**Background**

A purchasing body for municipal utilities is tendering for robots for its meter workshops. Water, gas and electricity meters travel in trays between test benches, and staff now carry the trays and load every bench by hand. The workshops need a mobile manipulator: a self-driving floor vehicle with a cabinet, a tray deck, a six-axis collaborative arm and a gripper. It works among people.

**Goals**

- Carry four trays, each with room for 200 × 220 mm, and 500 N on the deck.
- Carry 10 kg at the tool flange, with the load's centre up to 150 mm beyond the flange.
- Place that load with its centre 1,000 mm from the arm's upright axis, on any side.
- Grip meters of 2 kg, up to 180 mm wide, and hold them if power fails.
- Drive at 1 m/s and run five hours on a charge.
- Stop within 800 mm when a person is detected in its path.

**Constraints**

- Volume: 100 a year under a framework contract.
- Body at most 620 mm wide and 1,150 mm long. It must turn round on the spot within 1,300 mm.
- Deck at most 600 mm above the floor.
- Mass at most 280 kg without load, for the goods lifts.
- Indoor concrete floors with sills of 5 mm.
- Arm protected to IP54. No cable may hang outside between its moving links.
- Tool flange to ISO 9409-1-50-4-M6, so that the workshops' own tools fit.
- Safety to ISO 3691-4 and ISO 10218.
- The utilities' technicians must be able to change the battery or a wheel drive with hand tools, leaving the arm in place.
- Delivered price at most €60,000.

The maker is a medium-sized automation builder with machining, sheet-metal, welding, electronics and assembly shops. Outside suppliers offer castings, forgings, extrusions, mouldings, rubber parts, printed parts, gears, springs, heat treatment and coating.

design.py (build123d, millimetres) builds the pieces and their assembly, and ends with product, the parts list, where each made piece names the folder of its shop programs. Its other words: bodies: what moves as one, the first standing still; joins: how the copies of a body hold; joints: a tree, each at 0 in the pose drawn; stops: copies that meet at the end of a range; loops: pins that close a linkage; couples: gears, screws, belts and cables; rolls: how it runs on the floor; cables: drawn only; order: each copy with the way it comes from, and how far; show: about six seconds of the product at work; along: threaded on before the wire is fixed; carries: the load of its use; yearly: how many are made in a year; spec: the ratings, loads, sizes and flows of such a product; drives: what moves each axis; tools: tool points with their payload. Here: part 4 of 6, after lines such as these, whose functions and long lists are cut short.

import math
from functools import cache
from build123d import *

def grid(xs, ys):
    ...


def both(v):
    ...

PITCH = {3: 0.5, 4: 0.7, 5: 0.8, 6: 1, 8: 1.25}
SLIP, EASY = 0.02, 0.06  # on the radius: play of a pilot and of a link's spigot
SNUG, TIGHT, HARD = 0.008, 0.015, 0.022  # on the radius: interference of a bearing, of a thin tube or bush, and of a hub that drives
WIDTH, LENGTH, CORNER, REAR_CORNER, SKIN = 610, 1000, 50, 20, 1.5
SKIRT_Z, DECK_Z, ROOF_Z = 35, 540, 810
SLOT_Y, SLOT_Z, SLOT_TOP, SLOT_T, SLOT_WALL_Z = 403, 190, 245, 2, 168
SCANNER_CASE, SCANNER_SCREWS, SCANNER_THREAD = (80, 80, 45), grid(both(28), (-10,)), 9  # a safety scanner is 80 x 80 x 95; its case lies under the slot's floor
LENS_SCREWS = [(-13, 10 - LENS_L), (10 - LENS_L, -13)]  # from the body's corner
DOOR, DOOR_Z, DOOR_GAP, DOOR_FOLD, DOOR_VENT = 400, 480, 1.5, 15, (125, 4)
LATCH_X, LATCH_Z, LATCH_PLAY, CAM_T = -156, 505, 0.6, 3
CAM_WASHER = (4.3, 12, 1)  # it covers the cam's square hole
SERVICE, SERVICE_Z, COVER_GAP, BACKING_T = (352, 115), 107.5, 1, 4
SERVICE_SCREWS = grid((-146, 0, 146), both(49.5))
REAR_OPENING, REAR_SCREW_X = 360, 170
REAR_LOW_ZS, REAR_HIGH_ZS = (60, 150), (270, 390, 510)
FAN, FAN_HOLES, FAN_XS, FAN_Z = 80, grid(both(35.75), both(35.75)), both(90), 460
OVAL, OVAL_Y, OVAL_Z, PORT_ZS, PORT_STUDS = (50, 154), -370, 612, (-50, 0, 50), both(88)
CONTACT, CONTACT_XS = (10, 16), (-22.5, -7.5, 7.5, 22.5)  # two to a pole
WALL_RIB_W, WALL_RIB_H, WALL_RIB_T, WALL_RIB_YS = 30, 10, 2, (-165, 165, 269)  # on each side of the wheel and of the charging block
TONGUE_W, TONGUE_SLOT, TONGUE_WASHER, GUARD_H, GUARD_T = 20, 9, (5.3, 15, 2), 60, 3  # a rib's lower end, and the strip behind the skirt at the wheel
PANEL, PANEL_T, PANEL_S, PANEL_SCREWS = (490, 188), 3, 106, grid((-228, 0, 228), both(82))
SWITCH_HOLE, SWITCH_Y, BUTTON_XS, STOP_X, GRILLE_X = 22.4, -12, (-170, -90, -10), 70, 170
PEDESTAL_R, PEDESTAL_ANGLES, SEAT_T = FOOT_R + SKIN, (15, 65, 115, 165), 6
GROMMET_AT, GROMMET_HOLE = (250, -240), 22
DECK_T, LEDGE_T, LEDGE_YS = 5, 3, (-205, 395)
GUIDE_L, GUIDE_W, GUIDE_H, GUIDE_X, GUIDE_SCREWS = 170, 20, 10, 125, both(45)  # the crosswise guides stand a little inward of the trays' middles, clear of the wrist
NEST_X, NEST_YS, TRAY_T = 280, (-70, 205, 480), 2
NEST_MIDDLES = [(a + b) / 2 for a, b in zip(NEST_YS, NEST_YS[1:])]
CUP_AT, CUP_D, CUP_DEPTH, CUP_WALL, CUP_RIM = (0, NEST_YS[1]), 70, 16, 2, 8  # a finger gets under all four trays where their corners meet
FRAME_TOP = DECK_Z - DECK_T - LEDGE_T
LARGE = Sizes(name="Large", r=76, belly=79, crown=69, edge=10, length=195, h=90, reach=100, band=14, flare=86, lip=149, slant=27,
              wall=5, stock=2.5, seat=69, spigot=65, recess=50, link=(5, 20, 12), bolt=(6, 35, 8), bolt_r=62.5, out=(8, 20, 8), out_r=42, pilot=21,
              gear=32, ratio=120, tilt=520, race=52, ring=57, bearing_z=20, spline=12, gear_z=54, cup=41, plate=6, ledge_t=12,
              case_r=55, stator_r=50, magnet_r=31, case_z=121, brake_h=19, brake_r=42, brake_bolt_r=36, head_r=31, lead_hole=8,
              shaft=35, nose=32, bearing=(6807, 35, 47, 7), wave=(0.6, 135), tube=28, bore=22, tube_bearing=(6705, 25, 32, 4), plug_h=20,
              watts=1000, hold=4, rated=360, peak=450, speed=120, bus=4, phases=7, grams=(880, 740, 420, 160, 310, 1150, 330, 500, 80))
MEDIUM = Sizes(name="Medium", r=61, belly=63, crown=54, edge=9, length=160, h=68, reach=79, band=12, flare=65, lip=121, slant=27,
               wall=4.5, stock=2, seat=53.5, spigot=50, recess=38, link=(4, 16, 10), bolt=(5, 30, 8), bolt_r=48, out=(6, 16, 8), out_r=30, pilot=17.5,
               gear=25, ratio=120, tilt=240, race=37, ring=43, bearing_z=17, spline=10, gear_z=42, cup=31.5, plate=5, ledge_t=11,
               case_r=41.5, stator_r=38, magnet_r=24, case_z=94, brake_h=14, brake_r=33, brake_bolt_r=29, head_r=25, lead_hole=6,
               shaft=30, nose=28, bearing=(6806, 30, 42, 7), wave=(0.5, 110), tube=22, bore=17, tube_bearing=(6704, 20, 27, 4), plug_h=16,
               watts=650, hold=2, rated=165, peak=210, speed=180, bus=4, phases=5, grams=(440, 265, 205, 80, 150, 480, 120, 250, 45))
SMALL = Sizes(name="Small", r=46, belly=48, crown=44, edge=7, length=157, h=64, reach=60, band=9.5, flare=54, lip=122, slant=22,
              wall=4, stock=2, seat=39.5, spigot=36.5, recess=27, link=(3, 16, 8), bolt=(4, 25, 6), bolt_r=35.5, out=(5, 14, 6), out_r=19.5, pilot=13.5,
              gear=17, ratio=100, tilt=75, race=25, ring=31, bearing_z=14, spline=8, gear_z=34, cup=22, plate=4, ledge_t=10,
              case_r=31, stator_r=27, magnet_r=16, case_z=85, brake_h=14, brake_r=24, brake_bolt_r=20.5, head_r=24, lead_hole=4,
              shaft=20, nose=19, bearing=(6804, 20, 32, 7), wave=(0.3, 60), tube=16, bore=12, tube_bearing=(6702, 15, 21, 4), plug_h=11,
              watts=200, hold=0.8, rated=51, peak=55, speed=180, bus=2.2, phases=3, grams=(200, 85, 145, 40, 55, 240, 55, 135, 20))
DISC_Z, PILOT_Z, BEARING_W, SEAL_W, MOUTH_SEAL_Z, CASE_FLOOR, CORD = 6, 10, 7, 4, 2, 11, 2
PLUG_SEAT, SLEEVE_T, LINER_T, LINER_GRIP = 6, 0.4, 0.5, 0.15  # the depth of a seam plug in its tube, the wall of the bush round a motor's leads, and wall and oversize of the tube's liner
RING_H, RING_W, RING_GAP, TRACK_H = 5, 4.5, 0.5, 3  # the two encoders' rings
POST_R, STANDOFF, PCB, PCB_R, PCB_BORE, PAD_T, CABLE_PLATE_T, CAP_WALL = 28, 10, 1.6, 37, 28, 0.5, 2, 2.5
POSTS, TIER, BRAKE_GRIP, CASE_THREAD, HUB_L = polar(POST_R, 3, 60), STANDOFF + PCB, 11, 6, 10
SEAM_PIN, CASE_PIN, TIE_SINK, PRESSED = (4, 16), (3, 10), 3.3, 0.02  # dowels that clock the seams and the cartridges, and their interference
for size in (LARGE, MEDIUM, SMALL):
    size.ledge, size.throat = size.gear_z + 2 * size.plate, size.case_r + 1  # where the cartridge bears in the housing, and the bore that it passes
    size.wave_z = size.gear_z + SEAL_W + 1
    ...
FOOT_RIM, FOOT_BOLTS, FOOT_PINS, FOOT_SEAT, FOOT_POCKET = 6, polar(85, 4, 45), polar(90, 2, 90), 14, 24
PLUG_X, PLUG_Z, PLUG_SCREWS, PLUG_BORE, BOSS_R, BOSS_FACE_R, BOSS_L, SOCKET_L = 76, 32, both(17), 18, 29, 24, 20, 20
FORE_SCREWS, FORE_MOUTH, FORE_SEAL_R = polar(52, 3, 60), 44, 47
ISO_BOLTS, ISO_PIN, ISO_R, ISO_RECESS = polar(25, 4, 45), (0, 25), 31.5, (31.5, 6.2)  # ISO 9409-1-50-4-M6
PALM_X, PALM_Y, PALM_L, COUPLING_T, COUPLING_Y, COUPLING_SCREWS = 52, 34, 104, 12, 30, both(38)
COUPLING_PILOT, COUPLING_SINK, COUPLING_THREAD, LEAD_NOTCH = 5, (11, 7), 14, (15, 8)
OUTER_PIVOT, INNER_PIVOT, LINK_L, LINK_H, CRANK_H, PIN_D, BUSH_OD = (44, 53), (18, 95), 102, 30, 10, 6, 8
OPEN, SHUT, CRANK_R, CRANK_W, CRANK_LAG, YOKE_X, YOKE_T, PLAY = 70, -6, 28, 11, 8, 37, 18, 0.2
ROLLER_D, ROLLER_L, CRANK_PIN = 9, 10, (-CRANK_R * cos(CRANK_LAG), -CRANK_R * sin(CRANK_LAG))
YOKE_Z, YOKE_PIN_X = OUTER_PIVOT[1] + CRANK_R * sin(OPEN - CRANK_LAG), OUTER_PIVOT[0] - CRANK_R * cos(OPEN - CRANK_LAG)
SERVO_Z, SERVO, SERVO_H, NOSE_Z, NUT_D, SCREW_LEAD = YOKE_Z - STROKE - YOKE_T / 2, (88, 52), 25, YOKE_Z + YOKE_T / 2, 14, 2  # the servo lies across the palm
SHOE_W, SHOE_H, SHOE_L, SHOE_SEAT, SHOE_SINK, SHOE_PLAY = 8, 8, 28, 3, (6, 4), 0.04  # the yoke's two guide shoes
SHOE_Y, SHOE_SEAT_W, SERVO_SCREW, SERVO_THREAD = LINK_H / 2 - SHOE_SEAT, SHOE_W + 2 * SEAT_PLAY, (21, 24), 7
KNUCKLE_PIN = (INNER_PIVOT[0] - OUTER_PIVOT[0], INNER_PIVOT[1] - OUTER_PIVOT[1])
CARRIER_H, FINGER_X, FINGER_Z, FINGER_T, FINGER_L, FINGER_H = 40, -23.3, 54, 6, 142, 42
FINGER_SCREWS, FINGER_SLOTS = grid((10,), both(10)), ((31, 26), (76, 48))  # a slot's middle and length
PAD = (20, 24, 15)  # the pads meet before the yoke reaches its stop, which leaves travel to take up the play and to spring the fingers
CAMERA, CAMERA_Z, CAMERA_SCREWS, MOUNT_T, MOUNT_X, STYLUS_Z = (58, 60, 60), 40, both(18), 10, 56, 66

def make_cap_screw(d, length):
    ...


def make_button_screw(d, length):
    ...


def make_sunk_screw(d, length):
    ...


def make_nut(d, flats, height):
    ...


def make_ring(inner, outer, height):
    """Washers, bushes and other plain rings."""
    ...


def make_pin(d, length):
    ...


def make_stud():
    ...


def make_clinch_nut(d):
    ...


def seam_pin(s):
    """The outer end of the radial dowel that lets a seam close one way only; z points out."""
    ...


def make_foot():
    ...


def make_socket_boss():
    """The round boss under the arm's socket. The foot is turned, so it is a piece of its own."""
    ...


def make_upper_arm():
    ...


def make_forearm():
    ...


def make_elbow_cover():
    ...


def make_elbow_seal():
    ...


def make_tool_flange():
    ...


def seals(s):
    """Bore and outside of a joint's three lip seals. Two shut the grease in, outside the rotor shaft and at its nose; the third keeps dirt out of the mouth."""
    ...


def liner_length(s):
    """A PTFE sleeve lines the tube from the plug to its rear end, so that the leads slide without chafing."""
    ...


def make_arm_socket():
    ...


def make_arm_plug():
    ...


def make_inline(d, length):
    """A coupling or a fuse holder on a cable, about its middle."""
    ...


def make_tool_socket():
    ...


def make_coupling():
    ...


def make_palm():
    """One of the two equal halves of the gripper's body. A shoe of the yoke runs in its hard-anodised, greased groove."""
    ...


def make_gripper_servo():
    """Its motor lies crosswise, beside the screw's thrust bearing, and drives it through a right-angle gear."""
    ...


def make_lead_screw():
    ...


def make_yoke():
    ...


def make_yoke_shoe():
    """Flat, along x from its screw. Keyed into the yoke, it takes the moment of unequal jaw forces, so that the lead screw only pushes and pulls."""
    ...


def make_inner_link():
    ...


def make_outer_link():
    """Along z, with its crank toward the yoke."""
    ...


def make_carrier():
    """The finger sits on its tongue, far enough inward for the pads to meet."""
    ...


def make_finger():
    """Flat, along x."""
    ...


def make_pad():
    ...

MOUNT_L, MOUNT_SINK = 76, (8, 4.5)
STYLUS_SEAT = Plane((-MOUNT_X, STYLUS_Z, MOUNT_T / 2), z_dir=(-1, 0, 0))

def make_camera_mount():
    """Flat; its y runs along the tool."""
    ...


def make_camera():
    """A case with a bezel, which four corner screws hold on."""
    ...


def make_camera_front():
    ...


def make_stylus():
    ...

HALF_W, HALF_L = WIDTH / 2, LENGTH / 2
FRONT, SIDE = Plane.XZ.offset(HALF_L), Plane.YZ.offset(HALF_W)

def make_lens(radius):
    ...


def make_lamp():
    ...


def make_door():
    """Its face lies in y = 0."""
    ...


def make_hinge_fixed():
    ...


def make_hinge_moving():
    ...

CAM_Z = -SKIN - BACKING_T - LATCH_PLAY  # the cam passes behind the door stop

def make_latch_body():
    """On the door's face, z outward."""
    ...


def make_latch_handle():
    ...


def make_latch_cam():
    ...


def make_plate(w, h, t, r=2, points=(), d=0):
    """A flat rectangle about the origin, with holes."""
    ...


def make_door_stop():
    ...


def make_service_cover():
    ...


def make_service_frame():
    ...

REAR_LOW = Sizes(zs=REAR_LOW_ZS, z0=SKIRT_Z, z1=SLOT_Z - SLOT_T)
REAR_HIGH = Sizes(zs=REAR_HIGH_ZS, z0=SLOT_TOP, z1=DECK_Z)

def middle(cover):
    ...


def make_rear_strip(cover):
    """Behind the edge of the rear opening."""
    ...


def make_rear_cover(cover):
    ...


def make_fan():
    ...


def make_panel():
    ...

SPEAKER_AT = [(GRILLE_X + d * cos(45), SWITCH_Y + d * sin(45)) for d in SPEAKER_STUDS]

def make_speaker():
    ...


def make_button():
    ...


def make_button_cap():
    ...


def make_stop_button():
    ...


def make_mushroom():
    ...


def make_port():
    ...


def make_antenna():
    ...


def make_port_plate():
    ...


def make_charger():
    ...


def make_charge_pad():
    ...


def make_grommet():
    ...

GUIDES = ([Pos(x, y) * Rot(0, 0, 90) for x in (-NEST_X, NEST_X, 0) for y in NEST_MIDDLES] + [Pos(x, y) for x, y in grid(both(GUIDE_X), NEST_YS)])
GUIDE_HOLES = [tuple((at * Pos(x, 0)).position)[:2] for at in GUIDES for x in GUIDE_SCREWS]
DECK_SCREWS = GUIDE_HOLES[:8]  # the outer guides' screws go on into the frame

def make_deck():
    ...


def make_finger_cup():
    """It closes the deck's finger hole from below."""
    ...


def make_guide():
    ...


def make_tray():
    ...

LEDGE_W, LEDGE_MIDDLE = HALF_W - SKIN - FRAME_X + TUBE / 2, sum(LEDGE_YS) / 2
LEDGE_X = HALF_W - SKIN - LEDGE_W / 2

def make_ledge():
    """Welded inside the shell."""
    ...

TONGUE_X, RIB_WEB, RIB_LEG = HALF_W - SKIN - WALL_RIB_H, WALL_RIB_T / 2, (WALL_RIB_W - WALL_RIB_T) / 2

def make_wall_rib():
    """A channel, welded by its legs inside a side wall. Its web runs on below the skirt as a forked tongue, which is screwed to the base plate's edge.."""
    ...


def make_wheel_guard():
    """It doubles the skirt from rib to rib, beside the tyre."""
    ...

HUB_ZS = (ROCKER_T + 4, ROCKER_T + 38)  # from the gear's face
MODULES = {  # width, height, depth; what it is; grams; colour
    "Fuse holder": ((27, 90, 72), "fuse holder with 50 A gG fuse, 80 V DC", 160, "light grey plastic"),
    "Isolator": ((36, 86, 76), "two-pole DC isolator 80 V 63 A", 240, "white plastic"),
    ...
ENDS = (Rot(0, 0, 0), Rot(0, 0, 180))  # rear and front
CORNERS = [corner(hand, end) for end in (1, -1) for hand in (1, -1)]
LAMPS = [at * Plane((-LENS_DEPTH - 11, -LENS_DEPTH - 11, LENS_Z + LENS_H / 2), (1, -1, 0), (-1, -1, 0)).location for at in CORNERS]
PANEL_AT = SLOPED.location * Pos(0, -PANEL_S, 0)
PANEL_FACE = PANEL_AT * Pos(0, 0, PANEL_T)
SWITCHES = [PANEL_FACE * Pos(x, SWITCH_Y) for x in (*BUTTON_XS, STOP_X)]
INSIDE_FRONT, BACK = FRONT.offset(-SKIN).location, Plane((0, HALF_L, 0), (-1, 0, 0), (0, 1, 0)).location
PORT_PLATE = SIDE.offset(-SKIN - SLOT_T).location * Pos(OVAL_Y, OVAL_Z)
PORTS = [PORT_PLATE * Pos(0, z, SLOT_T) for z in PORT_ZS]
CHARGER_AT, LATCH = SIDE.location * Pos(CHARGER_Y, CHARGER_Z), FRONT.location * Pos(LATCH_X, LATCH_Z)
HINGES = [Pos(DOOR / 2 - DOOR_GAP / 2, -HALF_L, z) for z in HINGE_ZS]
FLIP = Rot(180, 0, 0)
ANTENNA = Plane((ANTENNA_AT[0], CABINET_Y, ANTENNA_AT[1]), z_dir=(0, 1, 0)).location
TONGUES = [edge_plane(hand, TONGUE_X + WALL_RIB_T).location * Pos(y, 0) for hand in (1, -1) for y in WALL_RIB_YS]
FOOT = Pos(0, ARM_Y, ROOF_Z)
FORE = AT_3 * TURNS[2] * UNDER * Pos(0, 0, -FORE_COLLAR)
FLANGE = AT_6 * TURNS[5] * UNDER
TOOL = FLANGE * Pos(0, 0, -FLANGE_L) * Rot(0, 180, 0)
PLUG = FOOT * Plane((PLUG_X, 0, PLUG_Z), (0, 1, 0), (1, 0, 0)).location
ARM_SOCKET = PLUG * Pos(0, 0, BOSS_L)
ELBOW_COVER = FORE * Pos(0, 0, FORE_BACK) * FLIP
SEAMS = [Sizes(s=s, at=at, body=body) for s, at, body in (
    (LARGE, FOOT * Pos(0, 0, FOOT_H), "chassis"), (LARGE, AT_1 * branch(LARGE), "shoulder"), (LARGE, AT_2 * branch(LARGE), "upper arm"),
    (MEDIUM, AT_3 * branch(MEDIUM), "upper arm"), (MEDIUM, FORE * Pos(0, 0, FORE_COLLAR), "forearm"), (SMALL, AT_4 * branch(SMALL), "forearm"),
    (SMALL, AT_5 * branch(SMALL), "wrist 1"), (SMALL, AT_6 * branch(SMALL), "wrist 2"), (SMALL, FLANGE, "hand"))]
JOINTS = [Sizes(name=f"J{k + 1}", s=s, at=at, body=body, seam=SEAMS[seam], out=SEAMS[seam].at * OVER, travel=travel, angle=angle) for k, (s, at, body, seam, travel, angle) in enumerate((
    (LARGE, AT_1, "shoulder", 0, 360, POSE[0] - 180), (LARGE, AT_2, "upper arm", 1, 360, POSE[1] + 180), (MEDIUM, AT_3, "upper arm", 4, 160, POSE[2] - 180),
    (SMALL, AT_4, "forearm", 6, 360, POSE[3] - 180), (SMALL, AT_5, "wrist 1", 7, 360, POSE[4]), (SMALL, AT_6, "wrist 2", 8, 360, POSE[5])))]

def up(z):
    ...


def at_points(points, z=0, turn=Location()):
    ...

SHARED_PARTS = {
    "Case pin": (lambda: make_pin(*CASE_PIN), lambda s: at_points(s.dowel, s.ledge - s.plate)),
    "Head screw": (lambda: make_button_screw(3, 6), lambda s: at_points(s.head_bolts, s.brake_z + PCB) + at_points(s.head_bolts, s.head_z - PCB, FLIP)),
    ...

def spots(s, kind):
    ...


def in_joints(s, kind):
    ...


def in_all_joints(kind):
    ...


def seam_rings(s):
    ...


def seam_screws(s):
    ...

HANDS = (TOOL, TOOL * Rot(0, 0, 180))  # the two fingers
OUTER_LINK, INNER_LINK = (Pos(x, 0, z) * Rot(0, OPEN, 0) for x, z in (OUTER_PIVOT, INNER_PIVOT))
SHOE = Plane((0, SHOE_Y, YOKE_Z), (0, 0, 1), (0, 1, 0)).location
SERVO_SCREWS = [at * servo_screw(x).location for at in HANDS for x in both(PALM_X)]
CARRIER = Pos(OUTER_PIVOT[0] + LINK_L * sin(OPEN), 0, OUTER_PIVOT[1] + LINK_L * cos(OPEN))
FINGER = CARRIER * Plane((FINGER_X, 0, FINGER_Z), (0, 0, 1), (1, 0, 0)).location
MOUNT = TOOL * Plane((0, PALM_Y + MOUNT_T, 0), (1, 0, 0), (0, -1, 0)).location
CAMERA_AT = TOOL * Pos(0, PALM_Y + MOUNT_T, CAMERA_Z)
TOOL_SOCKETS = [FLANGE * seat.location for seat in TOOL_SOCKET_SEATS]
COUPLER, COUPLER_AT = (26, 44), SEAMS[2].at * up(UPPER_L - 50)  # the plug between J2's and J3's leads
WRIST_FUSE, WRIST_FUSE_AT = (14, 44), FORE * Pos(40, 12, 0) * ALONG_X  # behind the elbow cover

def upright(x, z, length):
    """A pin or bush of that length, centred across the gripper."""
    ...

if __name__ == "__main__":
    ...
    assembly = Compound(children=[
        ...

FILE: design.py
        *[at * up(SLOT_Z - SLOT_T) * make_lens(CORNER) for at in CORNERS[2:]],  # Front lens
        *[at * make_lamp() for at in LAMPS],  # Corner lamp
        *[at * spot * make_button_screw(3, 10) for at in CORNERS for spot in at_points(LENS_SCREWS, SLOT_Z)],  # Lens screw
        *[Pos(hand * LEDGE_X, LEDGE_MIDDLE, FRAME_TOP + LEDGE_T * (hand < 0)) * Rot(0, 180 * (hand < 0), 0) * make_ledge() for hand in (1, -1)],  # Deck ledge
        *[Pos(hand * TONGUE_X, y) * Rot(0, 0, 90 - 90 * hand) * make_wall_rib() for hand in (1, -1) for y in WALL_RIB_YS],  # Wall rib
        *[at * make_ring(*TONGUE_WASHER) for at in TONGUES],  # Rib washer
        *[at * up(TONGUE_WASHER[2]) * make_button_screw(5, 12) for at in TONGUES],  # Rib screw
        *[at * SIDE.offset(-SKIN - GUARD_T).location * Pos(0, SKIRT_Z + GUARD_H / 2) * make_wheel_guard() for at in ENDS],  # Wheel guard
        Pos(0, -HALF_L, DOOR_Z) * make_door(),  # Door-1
        *[at * make_hinge_fixed() for at in HINGES],  # Hinge frame leaf
        *[at * make_hinge_moving() for at in HINGES],  # Hinge door leaf
        INSIDE_FRONT * Pos(-DOOR / 2 - 5, DOOR_Z, -BACKING_T) * make_door_stop(),  # Door stop-1
        LATCH * make_latch_body(),  # Latch body-1
        LATCH * make_latch_handle(),  # Latch handle-1
        LATCH * make_latch_cam(),  # Latch cam-1
        LATCH * up(CAM_Z - CAM_T) * FLIP * make_ring(*CAM_WASHER),  # Latch washer-1
        LATCH * up(CAM_Z - CAM_T - CAM_WASHER[2]) * FLIP * make_button_screw(4, 8),  # Latch screw-1
        INSIDE_FRONT * Pos(0, SERVICE_Z, -BACKING_T) * make_service_frame(),  # Service frame-1
        INSIDE_FRONT * Pos(0, SERVICE_Z) * make_service_cover(),  # Service cover-1
        *[BACK * Pos(hand * REAR_OPENING / 2, middle(REAR_LOW), -SKIN - BACKING_T) * Rot(0, 0, 90 - 90 * hand) * make_rear_strip(REAR_LOW) for hand in (1, -1)],  # Lower rear strip
        *[BACK * Pos(hand * REAR_OPENING / 2, middle(REAR_HIGH), -SKIN - BACKING_T) * Rot(0, 0, 90 - 90 * hand) * make_rear_strip(REAR_HIGH) for hand in (1, -1)],  # Upper rear strip
        BACK * up(-SKIN) * make_rear_cover(REAR_LOW),  # Lower rear cover-1
        BACK * up(-SKIN) * make_rear_cover(REAR_HIGH),  # Upper rear cover-1
        *[FRONT.location * Pos(x, SERVICE_Z + z) * make_button_screw(4, 6) for x, z in SERVICE_SCREWS],  # Service screw
        *[BACK * at * make_button_screw(4, 6) for at in at_points(grid(both(REAR_SCREW_X), REAR_LOW_ZS + REAR_HIGH_ZS))],  # Rear screw
        *[BACK * Pos(x, FAN_Z, -SKIN - 25) * make_fan() for x in FAN_XS],  # Fan
        *[BACK * Pos(x + u, FAN_Z + v) * make_button_screw(4, 10) for x in FAN_XS for u, v in FAN_HOLES],  # Fan screw
        PANEL_AT * make_panel(),  # Operator panel-1
        *[PANEL_AT * at * make_clinch_nut(4) for at in at_points(PANEL_SCREWS, -SKIN, FLIP)],  # Panel nut
        *[PANEL_FACE * at * make_button_screw(4, 8) for at in at_points(PANEL_SCREWS)],  # Panel screw
        *[at * make_button() for at in SWITCHES[:3]],  # Button
        *[at * make_button_cap() for at in SWITCHES[:3]],  # Button cap
        *[at * Pos(0, -25) * make_plate(26, 19, 1) for at in SWITCHES[:3]],  # Legend plate
        SWITCHES[3] * make_stop_button(),  # Stop button-1
        SWITCHES[3] * make_mushroom(),  # Stop mushroom-1
        *[at * up(-t - 2.9) * make_nut(22, 26, 2.9) for at, t in [(at, PANEL_T) for at in SWITCHES] + [(LATCH, SKIN)] + [(at, SLOT_T) for at in PORTS] + [(ANTENNA, SKIN)]],  # Ring nut
        PANEL_AT * Pos(GRILLE_X, SWITCH_Y) * make_speaker(),  # Speaker-1
        *[at * FLIP * make_stud() for at in [PANEL_FACE * Pos(*p) for p in SPEAKER_AT] + [SIDE.location * Pos(OVAL_Y, OVAL_Z + z) for z in PORT_STUDS]],  # Stud
        *[at * up(-2.4) * make_nut(3, 5.5, 2.4) for at in [PANEL_AT * Pos(*p, -2) for p in SPEAKER_AT] + [PORT_PLATE * Pos(0, z) for z in PORT_STUDS]],  # Stud nut
        PORT_PLATE * make_port_plate(),  # Socket plate-1
        *[at * make_port() for at in PORTS],  # Side socket
        CHARGER_AT * make_charger(),  # Charging block-1
        *[CHARGER_AT * Pos(x, 0, 0.7) * make_charge_pad() for x in CONTACT_XS],  # Charging contact
        Pos(*GROMMET_AT, ROOF_Z) * make_grommet(),  # Roof grommet-1
        ANTENNA * make_antenna(),  # Antenna-1
        up(DECK_Z - DECK_T) * make_deck(),  # Deck-1
        Pos(*CUP_AT, DECK_Z - DECK_T) * make_finger_cup(),  # Finger cup-1
        *[up(DECK_Z) * at * make_guide() for at in GUIDES],  # Tray guide
        *[at * make_sunk_screw(5, 25) for at in at_points(DECK_SCREWS, DECK_Z + GUIDE_H)],  # Deck screw
        *[at * make_sunk_screw(5, 16) for at in at_points(GUIDE_HOLES[8:], DECK_Z + GUIDE_H)],  # Guide screw
        *[at * make_tray() for at in at_points(grid(both(NEST_X / 2), NEST_MIDDLES), DECK_Z)],  # Tray
        FOOT * make_foot(),  # Arm foot-1
        *[FOOT * at * make_cap_screw(8, 35) for at in at_points(FOOT_BOLTS, FOOT_SEAT)],  # Foot screw
        *[FOOT * at * make_pin(6, 24) for at in at_points(FOOT_PINS, -SEAT_T - 12)],  # Foot pin
        PLUG * make_socket_boss(),  # Socket boss-1
        ARM_SOCKET * make_arm_socket(),  # Arm socket-1
        ARM_SOCKET * up(SOCKET_L) * make_arm_plug(),  # Arm plug-1
        *[ARM_SOCKET * Pos(x, 0, 3) * make_cap_screw(3, 30) for x in PLUG_SCREWS],  # Socket screw
        COUPLER_AT * make_inline(*COUPLER),  # Lead coupler-1
        WRIST_FUSE_AT * make_inline(*WRIST_FUSE),  # Wrist fuse-1
        SEAMS[2].at * make_upper_arm(),  # Upper arm-1
        FORE * make_forearm(),  # Forearm-1
        ELBOW_COVER * make_elbow_cover(),  # Elbow cover-1
        ELBOW_COVER * up(0.4 * CORD) * make_elbow_seal(),  # Elbow seal-1
        *[ELBOW_COVER * at * make_cap_screw(3, 12) for at in at_points([(x, -y) for x, y in FORE_SCREWS], 5)],  # Elbow cover screw
        FLANGE * make_tool_flange(),  # Tool flange-1
        *[at * make_tool_socket() for at in TOOL_SOCKETS],  # Tool socket
        *in_joints(LARGE, "housing"),  # Large housing
        *in_joints(LARGE, "cap"),  # Large cap
        *in_joints(LARGE, "gasket"),  # Large gasket
        *in_joints(LARGE, "motor case"),  # Large motor case
        *in_joints(LARGE, "front flange"),  # Large front flange
        *in_joints(LARGE, "stator"),  # Large stator
        *in_joints(LARGE, "shaft seal"),  # Large shaft seal
        *in_joints(LARGE, "brake"),  # Large brake
        *in_joints(LARGE, "bearing outer ring"),  # Large bearing outer ring
        *in_joints(LARGE, "wave washer"),  # Large wave washer
        *in_joints(LARGE, "circular spline"),  # Large circular spline
        *in_joints(LARGE, "crossed roller outer ring"),  # Large crossed roller outer ring
        *in_joints(LARGE, "incremental head"),  # Large incremental head
        *in_joints(LARGE, "absolute head"),  # Large absolute head
        *in_joints(LARGE, "reducer screw"),  # Large reducer screw
        *in_joints(LARGE, "brake screw"),  # Large brake screw
        *in_joints(LARGE, "rotor shaft"),  # Large rotor shaft
        *in_joints(LARGE, "rotor"),  # Large rotor
        *in_joints(LARGE, "wave generator"),  # Large wave generator
        *in_joints(LARGE, "bearing inner ring"),  # Large bearing inner ring
        *in_joints(LARGE, "brake disc"),  # Large brake disc
        *in_joints(LARGE, "incremental ring"),  # Large incremental ring
        *in_joints(LARGE, "output flange"),  # Large output flange
        *in_joints(LARGE, "output tube"),  # Large output tube
        *in_joints(LARGE, "tube liner"),  # Large tube liner
        *in_joints(LARGE, "flexspline"),  # Large flexspline
        *in_joints(LARGE, "crossed roller inner ring"),  # Large crossed roller inner ring
        *in_joints(LARGE, "mouth seal"),  # Large mouth seal
        *in_joints(LARGE, "absolute ring"),  # Large absolute ring
        *in_joints(LARGE, "set screw"),  # Large set screw
        *in_joints(LARGE, "flange screw"),  # Large flange screw
        *in_joints(LARGE, "nose seal"),  # Large nose seal
        *in_joints(LARGE, "tie screw"),  # Large tie screw
        *in_joints(LARGE, "motor cover"),  # Large motor cover
        *in_joints(LARGE, "cover screw"),  # Large cover screw
        *in_joints(LARGE, "tube bearing outer ring"),  # Large tube bearing outer ring
        *in_joints(LARGE, "tube bearing inner ring"),  # Large tube bearing inner ring
        *in_joints(LARGE, "seam plug"),  # Large seam plug
        *in_joints(LARGE, "lead bush"),  # Large lead bush
        *seam_rings(LARGE),  # Large seam ring
        *seam_screws(LARGE),  # Large link screw
        *in_joints(MEDIUM, "housing"),  # Medium housing
        *in_joints(MEDIUM, "cap"),  # Medium cap
        *in_joints(MEDIUM, "gasket"),  # Medium gasket
        *in_joints(MEDIUM, "motor case"),  # Medium motor case
        *in_joints(MEDIUM, "front flange"),  # Medium front flange
        *in_joints(MEDIUM, "stator"),  # Medium stator
        *in_joints(MEDIUM, "shaft seal"),  # Medium shaft seal
        *in_joints(MEDIUM, "brake"),  # Medium brake
        *in_joints(MEDIUM, "bearing outer ring"),  # Medium bearing outer ring
        *in_joints(MEDIUM, "wave washer"),  # Medium wave washer
        *in_joints(MEDIUM, "circular spline"),  # Medium circular spline
        *in_joints(MEDIUM, "crossed roller outer ring"),  # Medium crossed roller outer ring
        *in_joints(MEDIUM, "incremental head"),  # Medium incremental head
        *in_joints(MEDIUM, "absolute head"),  # Medium absolute head
        *in_joints(MEDIUM, "reducer screw"),  # Medium reducer screw
        *in_joints(MEDIUM, "brake screw"),  # Medium brake screw
        *in_joints(MEDIUM, "rotor shaft"),  # Medium rotor shaft
        *in_joints(MEDIUM, "rotor"),  # Medium rotor
        *in_joints(MEDIUM, "wave generator"),  # Medium wave generator
        *in_joints(MEDIUM, "bearing inner ring"),  # Medium bearing inner ring
        *in_joints(MEDIUM, "brake disc"),  # Medium brake disc
        *in_joints(MEDIUM, "incremental ring"),  # Medium incremental ring
        *in_joints(MEDIUM, "output flange"),  # Medium output flange
        *in_joints(MEDIUM, "output tube"),  # Medium output tube
        *in_joints(MEDIUM, "tube liner"),  # Medium tube liner
        *in_joints(MEDIUM, "flexspline"),  # Medium flexspline
        *in_joints(MEDIUM, "crossed roller inner ring"),  # Medium crossed roller inner ring
        *in_joints(MEDIUM, "mouth seal"),  # Medium mouth seal
        *in_joints(MEDIUM, "absolute ring"),  # Medium absolute ring
        *in_joints(MEDIUM, "set screw"),  # Medium set screw
        *in_joints(MEDIUM, "flange screw"),  # Medium flange screw
        *in_joints(MEDIUM, "nose seal"),  # Medium nose seal
        *in_joints(MEDIUM, "tie screw"),  # Medium tie screw
        *in_joints(MEDIUM, "motor cover"),  # Medium motor cover
        *in_joints(MEDIUM, "cover screw"),  # Medium cover screw
        *in_joints(MEDIUM, "tube bearing outer ring"),  # Medium tube bearing outer ring
        *in_joints(MEDIUM, "tube bearing inner ring"),  # Medium tube bearing inner ring
        *in_joints(MEDIUM, "seam plug"),  # Medium seam plug
        *in_joints(MEDIUM, "lead bush"),  # Medium lead bush
        *seam_rings(MEDIUM),  # Medium seam ring
        *seam_screws(MEDIUM),  # Medium link screw
        *in_joints(SMALL, "housing"),  # Small housing
        *in_joints(SMALL, "cap"),  # Small cap
        *in_joints(SMALL, "gasket"),  # Small gasket
        *in_joints(SMALL, "motor case"),  # Small motor case
        *in_joints(SMALL, "front flange"),  # Small front flange
        *in_joints(SMALL, "stator"),  # Small stator
        *in_joints(SMALL, "shaft seal"),  # Small shaft seal
        *in_joints(SMALL, "brake"),  # Small brake
        *in_joints(SMALL, "bearing outer ring"),  # Small bearing outer ring
        *in_joints(SMALL, "wave washer"),  # Small wave washer
        *in_joints(SMALL, "circular spline"),  # Small circular spline
        *in_joints(SMALL, "crossed roller outer ring"),  # Small crossed roller outer ring
        *in_joints(SMALL, "incremental head"),  # Small incremental head
        *in_joints(SMALL, "absolute head"),  # Small absolute head
        *in_joints(SMALL, "reducer screw"),  # Small reducer screw
        *in_joints(SMALL, "brake screw"),  # Small brake screw
        *in_joints(SMALL, "rotor shaft"),  # Small rotor shaft
        *in_joints(SMALL, "rotor"),  # Small rotor
        *in_joints(SMALL, "wave generator"),  # Small wave generator
        *in_joints(SMALL, "bearing inner ring"),  # Small bearing inner ring
        *in_joints(SMALL, "brake disc"),  # Small brake disc
        *in_joints(SMALL, "incremental ring"),  # Small incremental ring
        *in_joints(SMALL, "output flange"),  # Small output flange
        *in_joints(SMALL, "output tube"),  # Small output tube
        *in_joints(SMALL, "tube liner"),  # Small tube liner
        *in_joints(SMALL, "flexspline"),  # Small flexspline
        *in_joints(SMALL, "crossed roller inner ring"),  # Small crossed roller inner ring
        *in_joints(SMALL, "mouth seal"),  # Small mouth seal
        *in_joints(SMALL, "absolute ring"),  # Small absolute ring
        *in_joints(SMALL, "set screw"),  # Small set screw
        *in_joints(SMALL, "flange screw"),  # Small flange screw
        *in_joints(SMALL, "nose seal"),  # Small nose seal
        *in_joints(SMALL, "tie screw"),  # Small tie screw
        *in_joints(SMALL, "motor cover"),  # Small motor cover
        *in_joints(SMALL, "cover screw"),  # Small cover screw
        *in_joints(SMALL, "tube bearing outer ring"),  # Small tube bearing outer ring
        *in_joints(SMALL, "tube bearing inner ring"),  # Small tube bearing inner ring
        *in_joints(SMALL, "seam plug"),  # Small seam plug
        *in_joints(SMALL, "lead bush"),  # Small lead bush
        *seam_rings(SMALL),  # Small seam ring
        *seam_screws(SMALL),  # Small link screw
        *[seam.at * seam_pin(seam.s) * up(-SEAM_PIN[1]) * make_pin(*SEAM_PIN) for seam in SEAMS],  # Seam pin
        *in_all_joints("Case pin"),  # Case pin
        *in_all_joints("Head screw"),  # Head screw
        *in_all_joints("Thermal pad"),  # Thermal pad
        *in_all_joints("Standoff"),  # Standoff
        *in_all_joints("Power board"),  # Power board
        *in_all_joints("Wrist power board"),  # Wrist power board
        *in_all_joints("Control board"),  # Control board
        *in_all_joints("Cable plate"),  # Cable plate
        *in_all_joints("Cap screw"),  # Cap screw
        *in_all_joints("Cap disc"),  # Cap disc
        TOOL * make_coupling(),  # Coupling-1
        TOOL * Pos(*ISO_PIN, -6) * make_pin(6, 14),  # Coupling pin-1
        *[TOOL * at * make_cap_screw(6, 12) for at in at_points(ISO_BOLTS, COUPLING_T - COUPLING_SINK[1])],  # Coupling screw
        *[at * make_palm() for at in HANDS],  # Gripper half
        *[HANDS[1] * Pos(x, PALM_Y, COUPLING_T / 2) * Rot(-90, 0, 0) * make_button_screw(5, 16) for x in COUPLING_SCREWS],  # Gripper screw
        *[TOOL * Pos(x, PALM_Y + MOUNT_T, COUPLING_T / 2) * Rot(-90, 0, 0) * make_button_screw(5, 25) for x in COUPLING_SCREWS],  # Mount screw
        TOOL * make_gripper_servo(),  # Gripper servo-1
        *[at * make_button_screw(5, 14) for at in SERVO_SCREWS],  # Servo screw
        TOOL * make_lead_screw(),  # Lead screw-1
        TOOL * up(YOKE_Z - YOKE_T / 2) * make_ring(8.1, NUT_D - 2 * SLIP, YOKE_T),  # Lead nut-1
        TOOL * up(YOKE_Z) * make_yoke(),  # Yoke-1
        *[at * SHOE * make_yoke_shoe() for at in HANDS],  # Yoke shoe

        *[at * SHOE * up(SHOE_H - SHOE_SINK[1]) * make_cap_screw(3, 8) for at in HANDS],  # Shoe screw
        *[at * upright(YOKE_PIN_X, YOKE_Z, LINK_H) * make_pin(PIN_D, LINK_H) for at in HANDS],  # Yoke pin
        *[at * Pos(0, y) * upright(YOKE_PIN_X, YOKE_Z, ROLLER_L) * make_ring(PIN_D + 0.04, ROLLER_D, ROLLER_L) for at in HANDS for y in both((CRANK_H + ROLLER_L + PLAY) / 2)],  # Crank roller
        *[at * OUTER_LINK * make_outer_link() for at in HANDS],  # Outer link
        *[at * INNER_LINK * make_inner_link() for at in HANDS],  # Inner link
        *[at * link * upright(0, z, LINK_H) * make_ring(PIN_D + 0.04, BUSH_OD + 2 * TIGHT, LINK_H) for at in HANDS for link in (OUTER_LINK, INNER_LINK) for z in (0, LINK_L)],  # Link bush
        *[at * upright(x, z, 60) * make_pin(PIN_D, 60) for at in HANDS for x, z in (OUTER_PIVOT, INNER_PIVOT)],  # Pivot pin
        *[at * CARRIER * make_carrier() for at in HANDS],  # Finger carrier
        *[at * CARRIER * upright(x, z, CARRIER_H) * make_pin(PIN_D, CARRIER_H) for at in HANDS for x, z in ((0, 0), KNUCKLE_PIN)],  # Knuckle pin
        *[at * FINGER * make_finger() for at in HANDS],  # Finger
        *[at * FINGER * spot * make_button_screw(4, 12) for at in HANDS for spot in at_points(FINGER_SCREWS, FINGER_T)],  # Finger screw
        *[at * FINGER * Pos(FINGER_L - PAD[0] / 2 - 2, 0, -PAD[2]) * make_pad() for at in HANDS],  # Finger pad
        MOUNT * make_camera_mount(),  # Camera mount-1
        CAMERA_AT * make_camera(),  # Camera-1
        CAMERA_AT * make_camera_front(),  # Camera light-1
        *[MOUNT * Pos(x, CAMERA_Z, MOUNT_T - MOUNT_SINK[1]) * make_cap_screw(4, 12) for x in CAMERA_SCREWS],  # Camera screw
        MOUNT * STYLUS_SEAT.location * make_stylus(),  # Stylus-1
    ])


# ---------------------------------------------------------------- Product
def xyz(at, x=0, y=0, z=0):
    return [round(v, 4) for v in (at * Pos(x, y, z)).position]


def way(at, x=0, y=0, z=1):
    return [round(b - a, 7) for a, b in zip(at.position, (at * Pos(x, y, z)).position)]


def some(name, *numbers):
    return [f"{name}-{n}" for n in numbers]


def run(name, count, lot=0):
    """The copies of one lot, where each lot has count of them."""
    return some(name, *range(lot * count + 1, (lot + 1) * count + 1))


def of(j, kind):
    """A joint's copies of one kind."""
    if kind in SHARED_PARTS:
        before = sum(len(spots(k.s, kind)) for k in JOINTS[:JOINTS.index(j)])
        return some(kind, *range(before + 1, before + len(spots(j.s, kind)) + 1))
    return run(f"{j.s.name} {kind}", len(spots(j.s, kind)), [k for k in JOINTS if k.s is j.s].index(j))


def one(j, kind):
    return of(j, kind)[0]


for seam in SEAMS:
    lot = [k for k in SEAMS if k.s is seam.s].index(seam)
    seam.screws, seam.ring = run(f"{seam.s.name} link screw", seam.s.link[2], lot), f"{seam.s.name} seam ring-{lot + 1}"
    seam.pin = f"Seam pin-{SEAMS.index(seam) + 1}"

GREY, ARM_GREY, WHITE, DARK, BLACK, BRIGHT = "#b4b3b2 paint", "#b2b0b8 paint", "#f6f4f4 plastic", "#3a3a34 paint", "black plastic", "zinc steel"
STEEL, SHEET, ALUMINIUM, CASTING = "mild steel S235", "steel DC01", "aluminium 6061-T6", "aluminium A356"


def made(names, material, finish, **more):
    return {name: {"folder": name.lower().replace(" ", "_"), "material": material, "finish": finish, **more} for name in names.split(", ")}


def stock(names, what, **more):
    return {name: {"bought": what, **more} for name in names.split(", ")}


def unit(name, what, grams, finish="steel", **more):
    return {name: {"bought": what, "grams": grams, "finish": finish, **more}}


def threads(d, points, z0, z1, male=False, pitch=None):
    return [{"male": male, "d": d, "pitch": pitch or PITCH[d], "from": [x, y, z0], "to": [x, y, z1]} for x, y in points]


def ball_bearing(names, bearing):
    what = f"BEARING {bearing[0]}" if bearing is SMALL.bearing else "ball bearing {}, {} x {} x {}".format(*bearing)
    return stock(names, what, finish="steel", material="bearing steel 100Cr6")


def joint_pieces(s):
    n, grams, seat = s.name, iter(s.grams), s.tube_bearing[1]
    gear = f"high-torque strain wave reducer, size {s.gear}, {s.ratio}:1, with crossed roller output bearing for {s.tilt} N m of tilt"
    motor, brake = f"frameless servo motor with thermistor, {2 * s.stator_r} mm, 48 V {s.watts} W", f"power-off friction brake {s.hold} N m, 24 V 8 W"
    incremental = f"incremental magnetic ring encoder 5 V, bore {s.shaft - 1}"
    return {
        **made(f"{n} housing", CASTING, ARM_GREY), **made(f"{n} cap", "PC-ABS", WHITE), **made(f"{n} gasket", "foam", "light grey rubber"),
        **made(f"{n} seam ring", "rubber EPDM", "#4f74c4 rubber"), **made(f"{n} motor case, {n} front flange, {n} motor cover", ALUMINIUM, "aluminium"),
        **made(f"{n} output flange", "aluminium 7075-T6", "#8a8882 anodised aluminium"), **made(f"{n} rotor shaft", "alloy steel 42CrMo4", "steel"), **made(f"{n} output tube", "stainless steel 304", "stainless steel"),
        **unit(f"{n} circular spline", gear, next(grams)), **unit(f"{n} crossed roller inner ring", gear, next(grams), threads=threads(s.out[0], s.outs, DISC_Z, s.bearing_z)),
        **unit(f"{n} crossed roller outer ring", gear, next(grams)), **unit(f"{n} flexspline", gear, next(grams)), **unit(f"{n} wave generator", gear, next(grams)),
        **unit(f"{n} stator", motor, next(grams), "copper"), **unit(f"{n} rotor", motor, next(grams), "blackened steel"),
        **unit(f"{n} brake", brake, next(grams), "zinc steel", threads=threads(3, s.head_bolts, s.brake_z, s.brake_z - CASE_THREAD)), **unit(f"{n} brake disc", brake, next(grams)),
        **unit(f"{n} incremental head", incremental, 8, "green plastic"), **unit(f"{n} incremental ring", incremental, round(s.shaft / 2.5), "blackened steel"),
        **unit(f"{n} absolute head", f"absolute encoder read head 20 bit 5 V, with a turn counter that needs no supply, for a ring of bore {seat}", 9, "green plastic"),
        **unit(f"{n} absolute ring", f"magnetic code ring, bore {seat}", round(0.6 * seat), "blackened steel",
               threads=[{"male": False, "d": 3, "pitch": PITCH[3], "from": [seat / 2, 0, RING_H / 2], "to": [seat / 2 + RING_W, 0, RING_H / 2]}]),
        **stock(f"{n} set screw", "ISO4026 M3x4"), **unit(f"{n} lead bush", f"insulating bush, silicone sleeving {s.lead_hole} x {SLEEVE_T}", 0.1, "white rubber", material="silicone"),
        **unit(f"{n} tube liner", f"PTFE sleeve for a {s.bore} mm bore, wall {LINER_T}, cut to {liner_length(s)}", round(s.bore * liner_length(s) / 300), "white plastic", material="PTFE"),
        **stock(f"{n} wave washer", f"wave spring washer {s.wave[1]} N for a {s.bearing[2]} mm bearing bore", finish="steel", material="spring steel", flexible=True),
        **ball_bearing(f"{n} bearing inner ring, {n} bearing outer ring", s.bearing), **ball_bearing(f"{n} tube bearing inner ring, {n} tube bearing outer ring", s.tube_bearing),
        **{f"{n} {kind}": {"bought": f"lip seal {bore:g} x {outside:g} x {SEAL_W}", "grams": round(outside / 12), "finish": "black rubber", "material": "rubber NBR"} for kind, (bore, outside) in seals(s).items()},
        **unit(f"{n} seam plug", f"keyed hybrid plug and socket with latch, 48 V {15 if s is SMALL else 40} A, 16 signal poles and Ethernet", s.tube, BLACK, material="PA6"),
        **stock(f"{n} reducer screw", "ISO4762 M{}x{}".format(*s.bolt)), **stock(f"{n} flange screw", "ISO4762 M{}x{}".format(*s.out)),  # both of class 12.9
        **stock(f"{n} link screw", "ISO10642 M{}x{}".format(*s.link)), **stock(f"{n} brake screw", "ISO4762 M3x16"),
        **stock(f"{n} tie screw", f"ISO4762 M3x{s.tie_l}"), **stock(f"{n} cover screw", f"ISO4762 M3x{s.cover_l}")}


GEARMOTOR, CASTER = "servo gearmotor 48 V 400 W, planetary gearbox 20:1, encoder and 24 V brake", "low heavy-duty swivel plate caster, 65 mm urethane wheel, 250 kg"
SCANNER, HINGE, LATCH_UNIT = "safety laser scanner 270 degrees, PL d, with switched fields and Ethernet scan data, 24 V 6 W", "steel weld-on butt hinge 52 mm", "quarter-turn handle latch with detent"
BUTTON, STOP = "lit push button 22 mm, 24 V", "emergency stop button 22 mm, 40 mm head, two channels, 24 V"
CHARGING, CONNECTOR = "snap-in charging contact block 60 V 30 A", "rectangular hybrid connector 48 V 40 A with signal and Ethernet poles, keyed, with locking lever"
GRIP_SERVO, SMART_CAMERA = "right-angle geared servo 24 V 48 W with driver, lead screw T8x2 and nut", "smart camera with ring light and Ethernet, 24 V 6 W"
M22 = threads(22, [(0, 0)], 0, -16, True, 1)
pieces = {
    **made("Base plate, Caster bridge, Arm plate, Rocker, Caster pad, Post, Front column, Rear column, Long rail, Left long rail, Cross rail, Shelf rail, Stub, Front kick strip, Rear kick strip", STEEL, DARK),
    **made("Shell, Left shell, Apron, Hood, Pedestal cover, Front slot roof, Rear slot roof, Front slot floor, Rear slot floor, Deck ledge, Wall rib, Wheel guard, Door, Service cover, Lower rear cover, Upper rear cover, Operator panel", SHEET, GREY),
    **made("Door stop, Service frame, Lower rear strip, Upper rear strip", STEEL, GREY), **made("Arm seat", STEEL, "zinc steel"),
    **made("Socket plate", SHEET, "black paint"), **made("Shelf, Electrical plate, Scanner bracket", "galvanised steel DX51D", "zinc steel"),
    **made("Deck, Tray", "aluminium 5052-H32", "#686472 anodised aluminium"), **made("Tray guide", "aluminium 6063-T6", "#8a8694 anodised aluminium"),
    **made("Front lens, Rear lens", "acrylic", "#58f048 plastic"), **made("Rocker bush", "phosphor bronze", "bronze"), **made("Cross shaft", "hardened shaft steel", "steel"),
    **made("Stand, Wheel hub", ALUMINIUM, "aluminium"), **made("Cable plate", "acetal (POM)", "black plastic"), **made("Battery guide", "aluminium 5052-H32", "aluminium"), **made("Finger cup", "PA12", "dark grey plastic"),
    **made("Arm foot, Socket boss, Tool flange", ALUMINIUM, ARM_GREY), **made("Upper arm", CASTING, ARM_GREY), **made("Forearm", CASTING, "#d4d3d4 paint"), **made("Elbow cover", "PA12", "#9d9ba0 paint"),
    **made("Cap disc", "ABS", "#e4e2e4 plastic"), **made("Power board, Wrist power board, Control board", "FR4", "green"),
    **made("Coupling", ALUMINIUM, "aluminium"), **made("Gripper half", ALUMINIUM, "#c4c4c2 anodised aluminium"), **made("Yoke shoe", "phosphor bronze", "bronze"),
    **made("Inner link, Finger carrier, Finger, Camera mount", ALUMINIUM, "#3c3c38 anodised aluminium"),
    **made("Outer link", "aluminium 7075-T6", "#b4b4b0 anodised aluminium"), **made("Yoke", "aluminium 7075-T6", "aluminium"),
    **made("Finger pad", "rubber NBR", "light grey rubber"),
    **joint_pieces(LARGE), **joint_pieces(MEDIUM), **joint_pieces(SMALL),
    **made("Bridge cheek", STEEL, DARK), **made("Bridge pin", "hardened shaft steel", "steel"), **made("Pin keeper", STEEL, BRIGHT), **made("Bridge stand", ALUMINIUM, "aluminium"),
    **stock("Service screw, Rear screw", "ISO7380 M4x6", finish=BRIGHT), **stock("Latch screw, Panel screw, Slot screw", "ISO7380 M4x8", finish=BRIGHT),
    **stock("Strip screw, Fan screw, Pedestal screw", "ISO7380 M4x10", finish=BRIGHT), **stock("Strip end screw", "ISO7380 M4x10"), **stock("Servo screw", "ISO7380 M5x14", finish=BRIGHT),
    **stock("Finger screw", "ISO7380 M4x12", finish=BRIGHT), **stock("Rail screw", "ISO7380 M5x6"), **stock("Controller screw", "ISO7380 M5x8"), **stock("Driver screw, Plate screw", "ISO7380 M5x10"),
    **stock("Shelf screw, Rib screw", "ISO7380 M5x12"), **stock("Head screw", "ISO7380 M3x6"), **stock("Socket screw", "ISO4762 M3x30"), **stock("Seam pin", "ISO2338 {}x{}".format(*SEAM_PIN)), **stock("Case pin", "ISO2338 {}x{}".format(*CASE_PIN)),
    **stock("Gripper screw", "ISO7380 M5x16"), **stock("Mount screw", "ISO7380 M5x25"), **stock("Gearmotor screw", "ISO4762 M6x20"), **stock("Shaft screw, Caster screw", "ISO7380 M8x16 with thread lock"),
    **stock("Scanner screw", "ISO4762 M5x10"), **stock("Shoe screw", "ISO4762 M3x8"), **stock("Cap screw", "ISO4762 M3x10"), **stock("Elbow cover screw", "ISO4762 M3x12"), **stock("Camera screw", "ISO4762 M4x12"),
    **stock("Bracket screw", "ISO4762 M5x12"), **stock("Battery screw", "ISO4762 M6x10"), **stock("Coupling screw, Keeper screw", "ISO4762 M6x12"), **stock("Wheel screw", "ISO4762 M6x16"), **stock("Stand screw", "ISO4762 M8x25"),
    **stock("Foot screw", "ISO4762 M8x35"), **stock("Guide screw", "ISO10642 M5x16"), **stock("Deck screw", "ISO10642 M5x25"), **stock("Stand set screw", "ISO4026 M6x10"),
    **stock("Lens screw", "ISO7380 M3x10", finish=BRIGHT), **stock("Panel nut, Slot nut", "CLINCH M4"), **stock("Plate nut", "CLINCH M5"), **stock("Shelf nut", "CLINCH M6"),
    **stock("Elbow seal", f"ORING {2 * FORE_SEAL_R - CORD}x{CORD}", material="rubber NBR"), **stock("Stud", "STUD M3x10", finish=GREY), **stock("Stud nut", "ISO4032 M3"),
    **stock("Coupling pin", "ISO2338 6x14"), **stock("Foot pin, Stand pin", "ISO2338 6x24"), **stock("Yoke pin", "ISO2338 6x30"), **stock("Knuckle pin", "ISO2338 6x40"), **stock("Pivot pin", "ISO2338 6x60"),
    **unit("Shaft washer", "shaft end washer 8.4 x 35 x 3", 21), **unit("Wheel washer", "shaft end washer 6.4 x 30 x 3", 16), **unit("Wheel key", "parallel key DIN 6885 6 x 6 x 25", 7),
    **unit("Link bush", "sintered bronze bush 6 x 8 x 30", 5, "bronze", material="sintered bronze"), **unit("Crank roller", "oiled sintered bronze bush 6 x 9 x 10", 2.4, "bronze", material="sintered bronze"),
    **unit("Rib washer", "heavy washer DIN 7349 5.3 x 15 x 2", 2.4, "zinc steel"),
    **unit("Standoff", "brass standoff M3 x 10, male and female", 2, "brass", threads=threads(3, [(0, 0)], 0, -6, True) + threads(3, [(0, 0)], STANDOFF, STANDOFF - 7)),
    **unit("Ring nut", "panel nut M22 x 1", 5, "zinc steel", threads=threads(22, [(0, 0)], 0, 2.9, pitch=1)),
    **unit("Wheel gearmotor", GEARMOTOR, 3750, "black paint"), **unit("Wheel shaft", GEARMOTOR, 450, threads=threads(6, [(0, 0)], HUB_ZS[1] - 1, HUB_ZS[1] - 17)),
    **unit("Tyre", "urethane tyre 150 x 40, 92 Shore A", 305, "#4a4430 rubber", material="TPU"),
    **unit("Caster plate", CASTER, 260, "zinc steel"), **unit("Caster fork", CASTER, 480, "zinc steel"), **unit("Caster wheel", CASTER, 310, "dark grey plastic"),
    **unit("Scanner", SCANNER, 680, BLACK, threads=threads(5, SCANNER_SCREWS, 0, SCANNER_THREAD)), **unit("Scanner head", SCANNER, 120, "#ffb030 plastic"),
    **unit("Battery", "lithium-ion battery pack 48 V 50 Ah in a steel case, with protection circuit, thermistor and keyed plug", 28000, "dark blue paint"),
    **unit("Wheel driver", "servo driver 48 V 30 A peak, with 24 V logic, brake output and safe torque off", 400, "black paint"), **unit("Brake resistor", "brake resistor 4 ohm 200 W, aluminium case", 260, "aluminium"),
    **unit("Base controller", "navigation controller with gyroscope and WLAN, 24 V 18 W", 1100, "dark grey paint"), **unit("Computer", "fanless industrial computer 24 V 30 W", 1500, "black paint"),
    **unit("Arm controller", "arm controller 24 V 20 W, with a 48 V bus output limited to 40 A", 1300, "light grey paint"), **unit("Mounting rail", "top-hat rail EN 60715, 35 x 7.5", 125, "zinc steel"),
    **{name: {"bought": what, "grams": grams, "finish": finish} for name, (_, what, grams, finish) in MODULES.items()},
    **unit("Corner lamp", "LED module 24 V 1 W", 4, "white plastic"), **unit("Fan", "fan 80 x 25, 24 V 2 W", 85, BLACK, threads=threads(4, FAN_HOLES, 25, 0)),
    **unit("Hinge frame leaf", HINGE, 24, "#6a6a60 paint", material=STEEL), **unit("Hinge door leaf", HINGE, 20, "#6a6a60 paint", material=STEEL),
    **unit("Latch body", LATCH_UNIT, 90, "#a8a8a0 paint", threads=threads(22, [(0, 0)], 0, -4.4, True, 1)), **unit("Latch handle", LATCH_UNIT, 75, "#b8b8b0 paint", threads=threads(4, [(0, 0)], CAM_Z - CAM_T + 0.2, CAM_Z - CAM_T + 8.2)),
    **unit("Latch cam", "cam for quarter-turn latch, 46 mm", 20, "zinc steel"), **unit("Latch washer", "large washer ISO 7093 4.3 x 12 x 1", 0.8, "zinc steel"),
    **unit("Button", BUTTON, 25, BLACK, threads=M22), **unit("Button cap", BUTTON, 3, "white plastic"), **unit("Legend plate", "self-adhesive legend plate 26 x 19", 1, "#484450 plastic"),
    **unit("Stop button", STOP, 45, BLACK, threads=M22), **unit("Stop mushroom", STOP, 12, "#e83840 plastic"), **unit("Speaker", "loudspeaker 86 mm, 8 ohm 5 W", 190, BLACK),
    **unit("Side socket", "panel socket 22 mm, capped", 22, "#26262a plastic", threads=M22), **unit("Charging block", CHARGING, 16, "#4a4a38 plastic", material="PA6"), **unit("Charging contact", CHARGING, 1.4, "#8a8058 paint", material="brass C260"),
    **unit("Roof grommet", "snap-in strain-relief bush for a 14 mm cable, 22 mm hole", 4, BLACK, material="PA6"),
    **unit("Arm socket", CONNECTOR, 50, "#303030 paint"), **unit("Arm plug", CONNECTOR, 85, "aluminium"),
    **unit("Antenna", "WLAN puck antenna, M22 stud", 45, BLACK, threads=threads(22, [(0, 0)], 0, -10, True, 1)), **unit("Thermal pad", "silicone gap pad 0.5 mm, 3 W/m K", 4, "light blue rubber", material="silicone"),
    **unit("Lead coupler", "keyed in-line hybrid plug and socket, 48 V 40 A, 16 signal poles and Ethernet", 36, BLACK), **unit("Wrist fuse", "in-line fuse holder with 15 A fuse, 58 V DC", 10, BLACK),
    **unit("Tool socket", "M8 panel socket, 8 poles, keyed, 24 V 3 A", 6, "nickel", threads=threads(8, [(0, 0)], 0, -8, True, 1)),
    **unit("Gripper servo", GRIP_SERVO, 380, "black paint",
           threads=[{"male": False, "d": 5, "pitch": PITCH[5], "from": [side * SERVO[0] / 2, y, SERVO_SCREW[1]], "to": [side * (SERVO[0] / 2 - SERVO_THREAD), y, SERVO_SCREW[1]]} for side, y in grid(both(1), both(SERVO_SCREW[0]))]),
    **unit("Lead screw", GRIP_SERVO, 30), **unit("Lead nut", GRIP_SERVO, 14, "bronze"),
    **unit("Camera", SMART_CAMERA, 230, "#45453c paint", threads=[{"male": False, "d": 4, "pitch": PITCH[4], "from": [x, 0, 0], "to": [x, 8, 0]} for x in CAMERA_SCREWS]),
    **unit("Camera light", SMART_CAMERA, 12, "white plastic"), **unit("Stylus", "teaching stylus M5 x 150", 32, "aluminium", threads=threads(5, [(0, 0)], 0, -8, True)),
}

SIDES = ("right", "left")
CASTER_NAMES = [f"{end} {side} caster" for end in ("rear", "front") for side in SIDES]
bodies = {
    "chassis": ["Base plate-1"], "shoulder": [], "upper arm": ["Upper arm-1", "Lead coupler-1"], "forearm": ["Forearm-1", "Wrist fuse-1", "Elbow cover-1", "Elbow seal-1", *run("Elbow cover screw", 3)], "wrist 1": [], "wrist 2": [],
    "hand": ["Tool flange-1", *run("Tool socket", 2), "Coupling-1", "Coupling pin-1", *run("Coupling screw", 4), *run("Gripper half", 2), *run("Gripper screw", 2), *run("Mount screw", 2),
             "Gripper servo-1", *run("Servo screw", 4), *run("Pivot pin", 4), "Camera mount-1", "Camera-1", "Camera light-1", *run("Camera screw", 2), "Stylus-1"],
    "lead screw": ["Lead screw-1"], "yoke": ["Yoke-1", "Lead nut-1", *run("Yoke shoe", 2), *run("Shoe screw", 2)],
    "door": ["Door-1", *run("Hinge door leaf", 2), "Latch body-1", "Ring nut-5"], "latch": ["Latch handle-1", "Latch cam-1", "Latch washer-1", "Latch screw-1"]}
joins, joints, drives, couples, loops, stops, order = [], [], [], [], [], [], []


def join(how, *pairs):
    joins.extend([a, b, how] for first, others in pairs for a in [first] for b in ([others] if isinstance(others, str) else others))


def hinge(name, on, moves, at, axis, **more):
    joints.append({"name": name, "type": "hinge", "on": on, "moves": moves, "at": at, "axis": axis, **more})


def put(copies, source=None, travel=40, **more):
    return {"put": [copies] if isinstance(copies, str) else list(copies), **({"from": list(source), "travel": travel} if source else {}), **more}


def group(name, *steps):
    order.append({"group": name, "steps": list(steps)})
    return "@" + name


UP, DOWN, AHEAD, ASTERN = (0, 0, 1), (0, 0, -1), (0, -1, 0), (0, 1, 0)

# The six joints. Ranges are the controller's, which also keeps the links off each other and off the vehicle.
# Rated and peak are the motor's torque through the gear at 80%, at 25 and 31 A (0.15 N m/A), 17 and 22 A (0.10) and 5.3 and 5.8 A (0.12).
# The gears bear 459, 217 and 70 N m again and again, 281, 140 and 51 as a cycle's mean, and 892, 395 and 143 in a brake stop.
# On the vehicle the controller holds the tool to 1 m/s and J1 to 50 N m, or to 32 with the loaded arm sideways, so that the wheels hold the vehicle still.
# Beside the vehicle it holds the arm's moment to 280 N m and its lowering to 0.25 m/s. A stop ramps the joints down before their brakes close.
# Screws of arm, gripper and running gear take threadlocker, which also seals those that pass a wall, and the links' spigots take flange sealant; neither is listed
for seam in SEAMS:
    bodies[seam.body] += [seam.ring, seam.pin, *seam.screws]
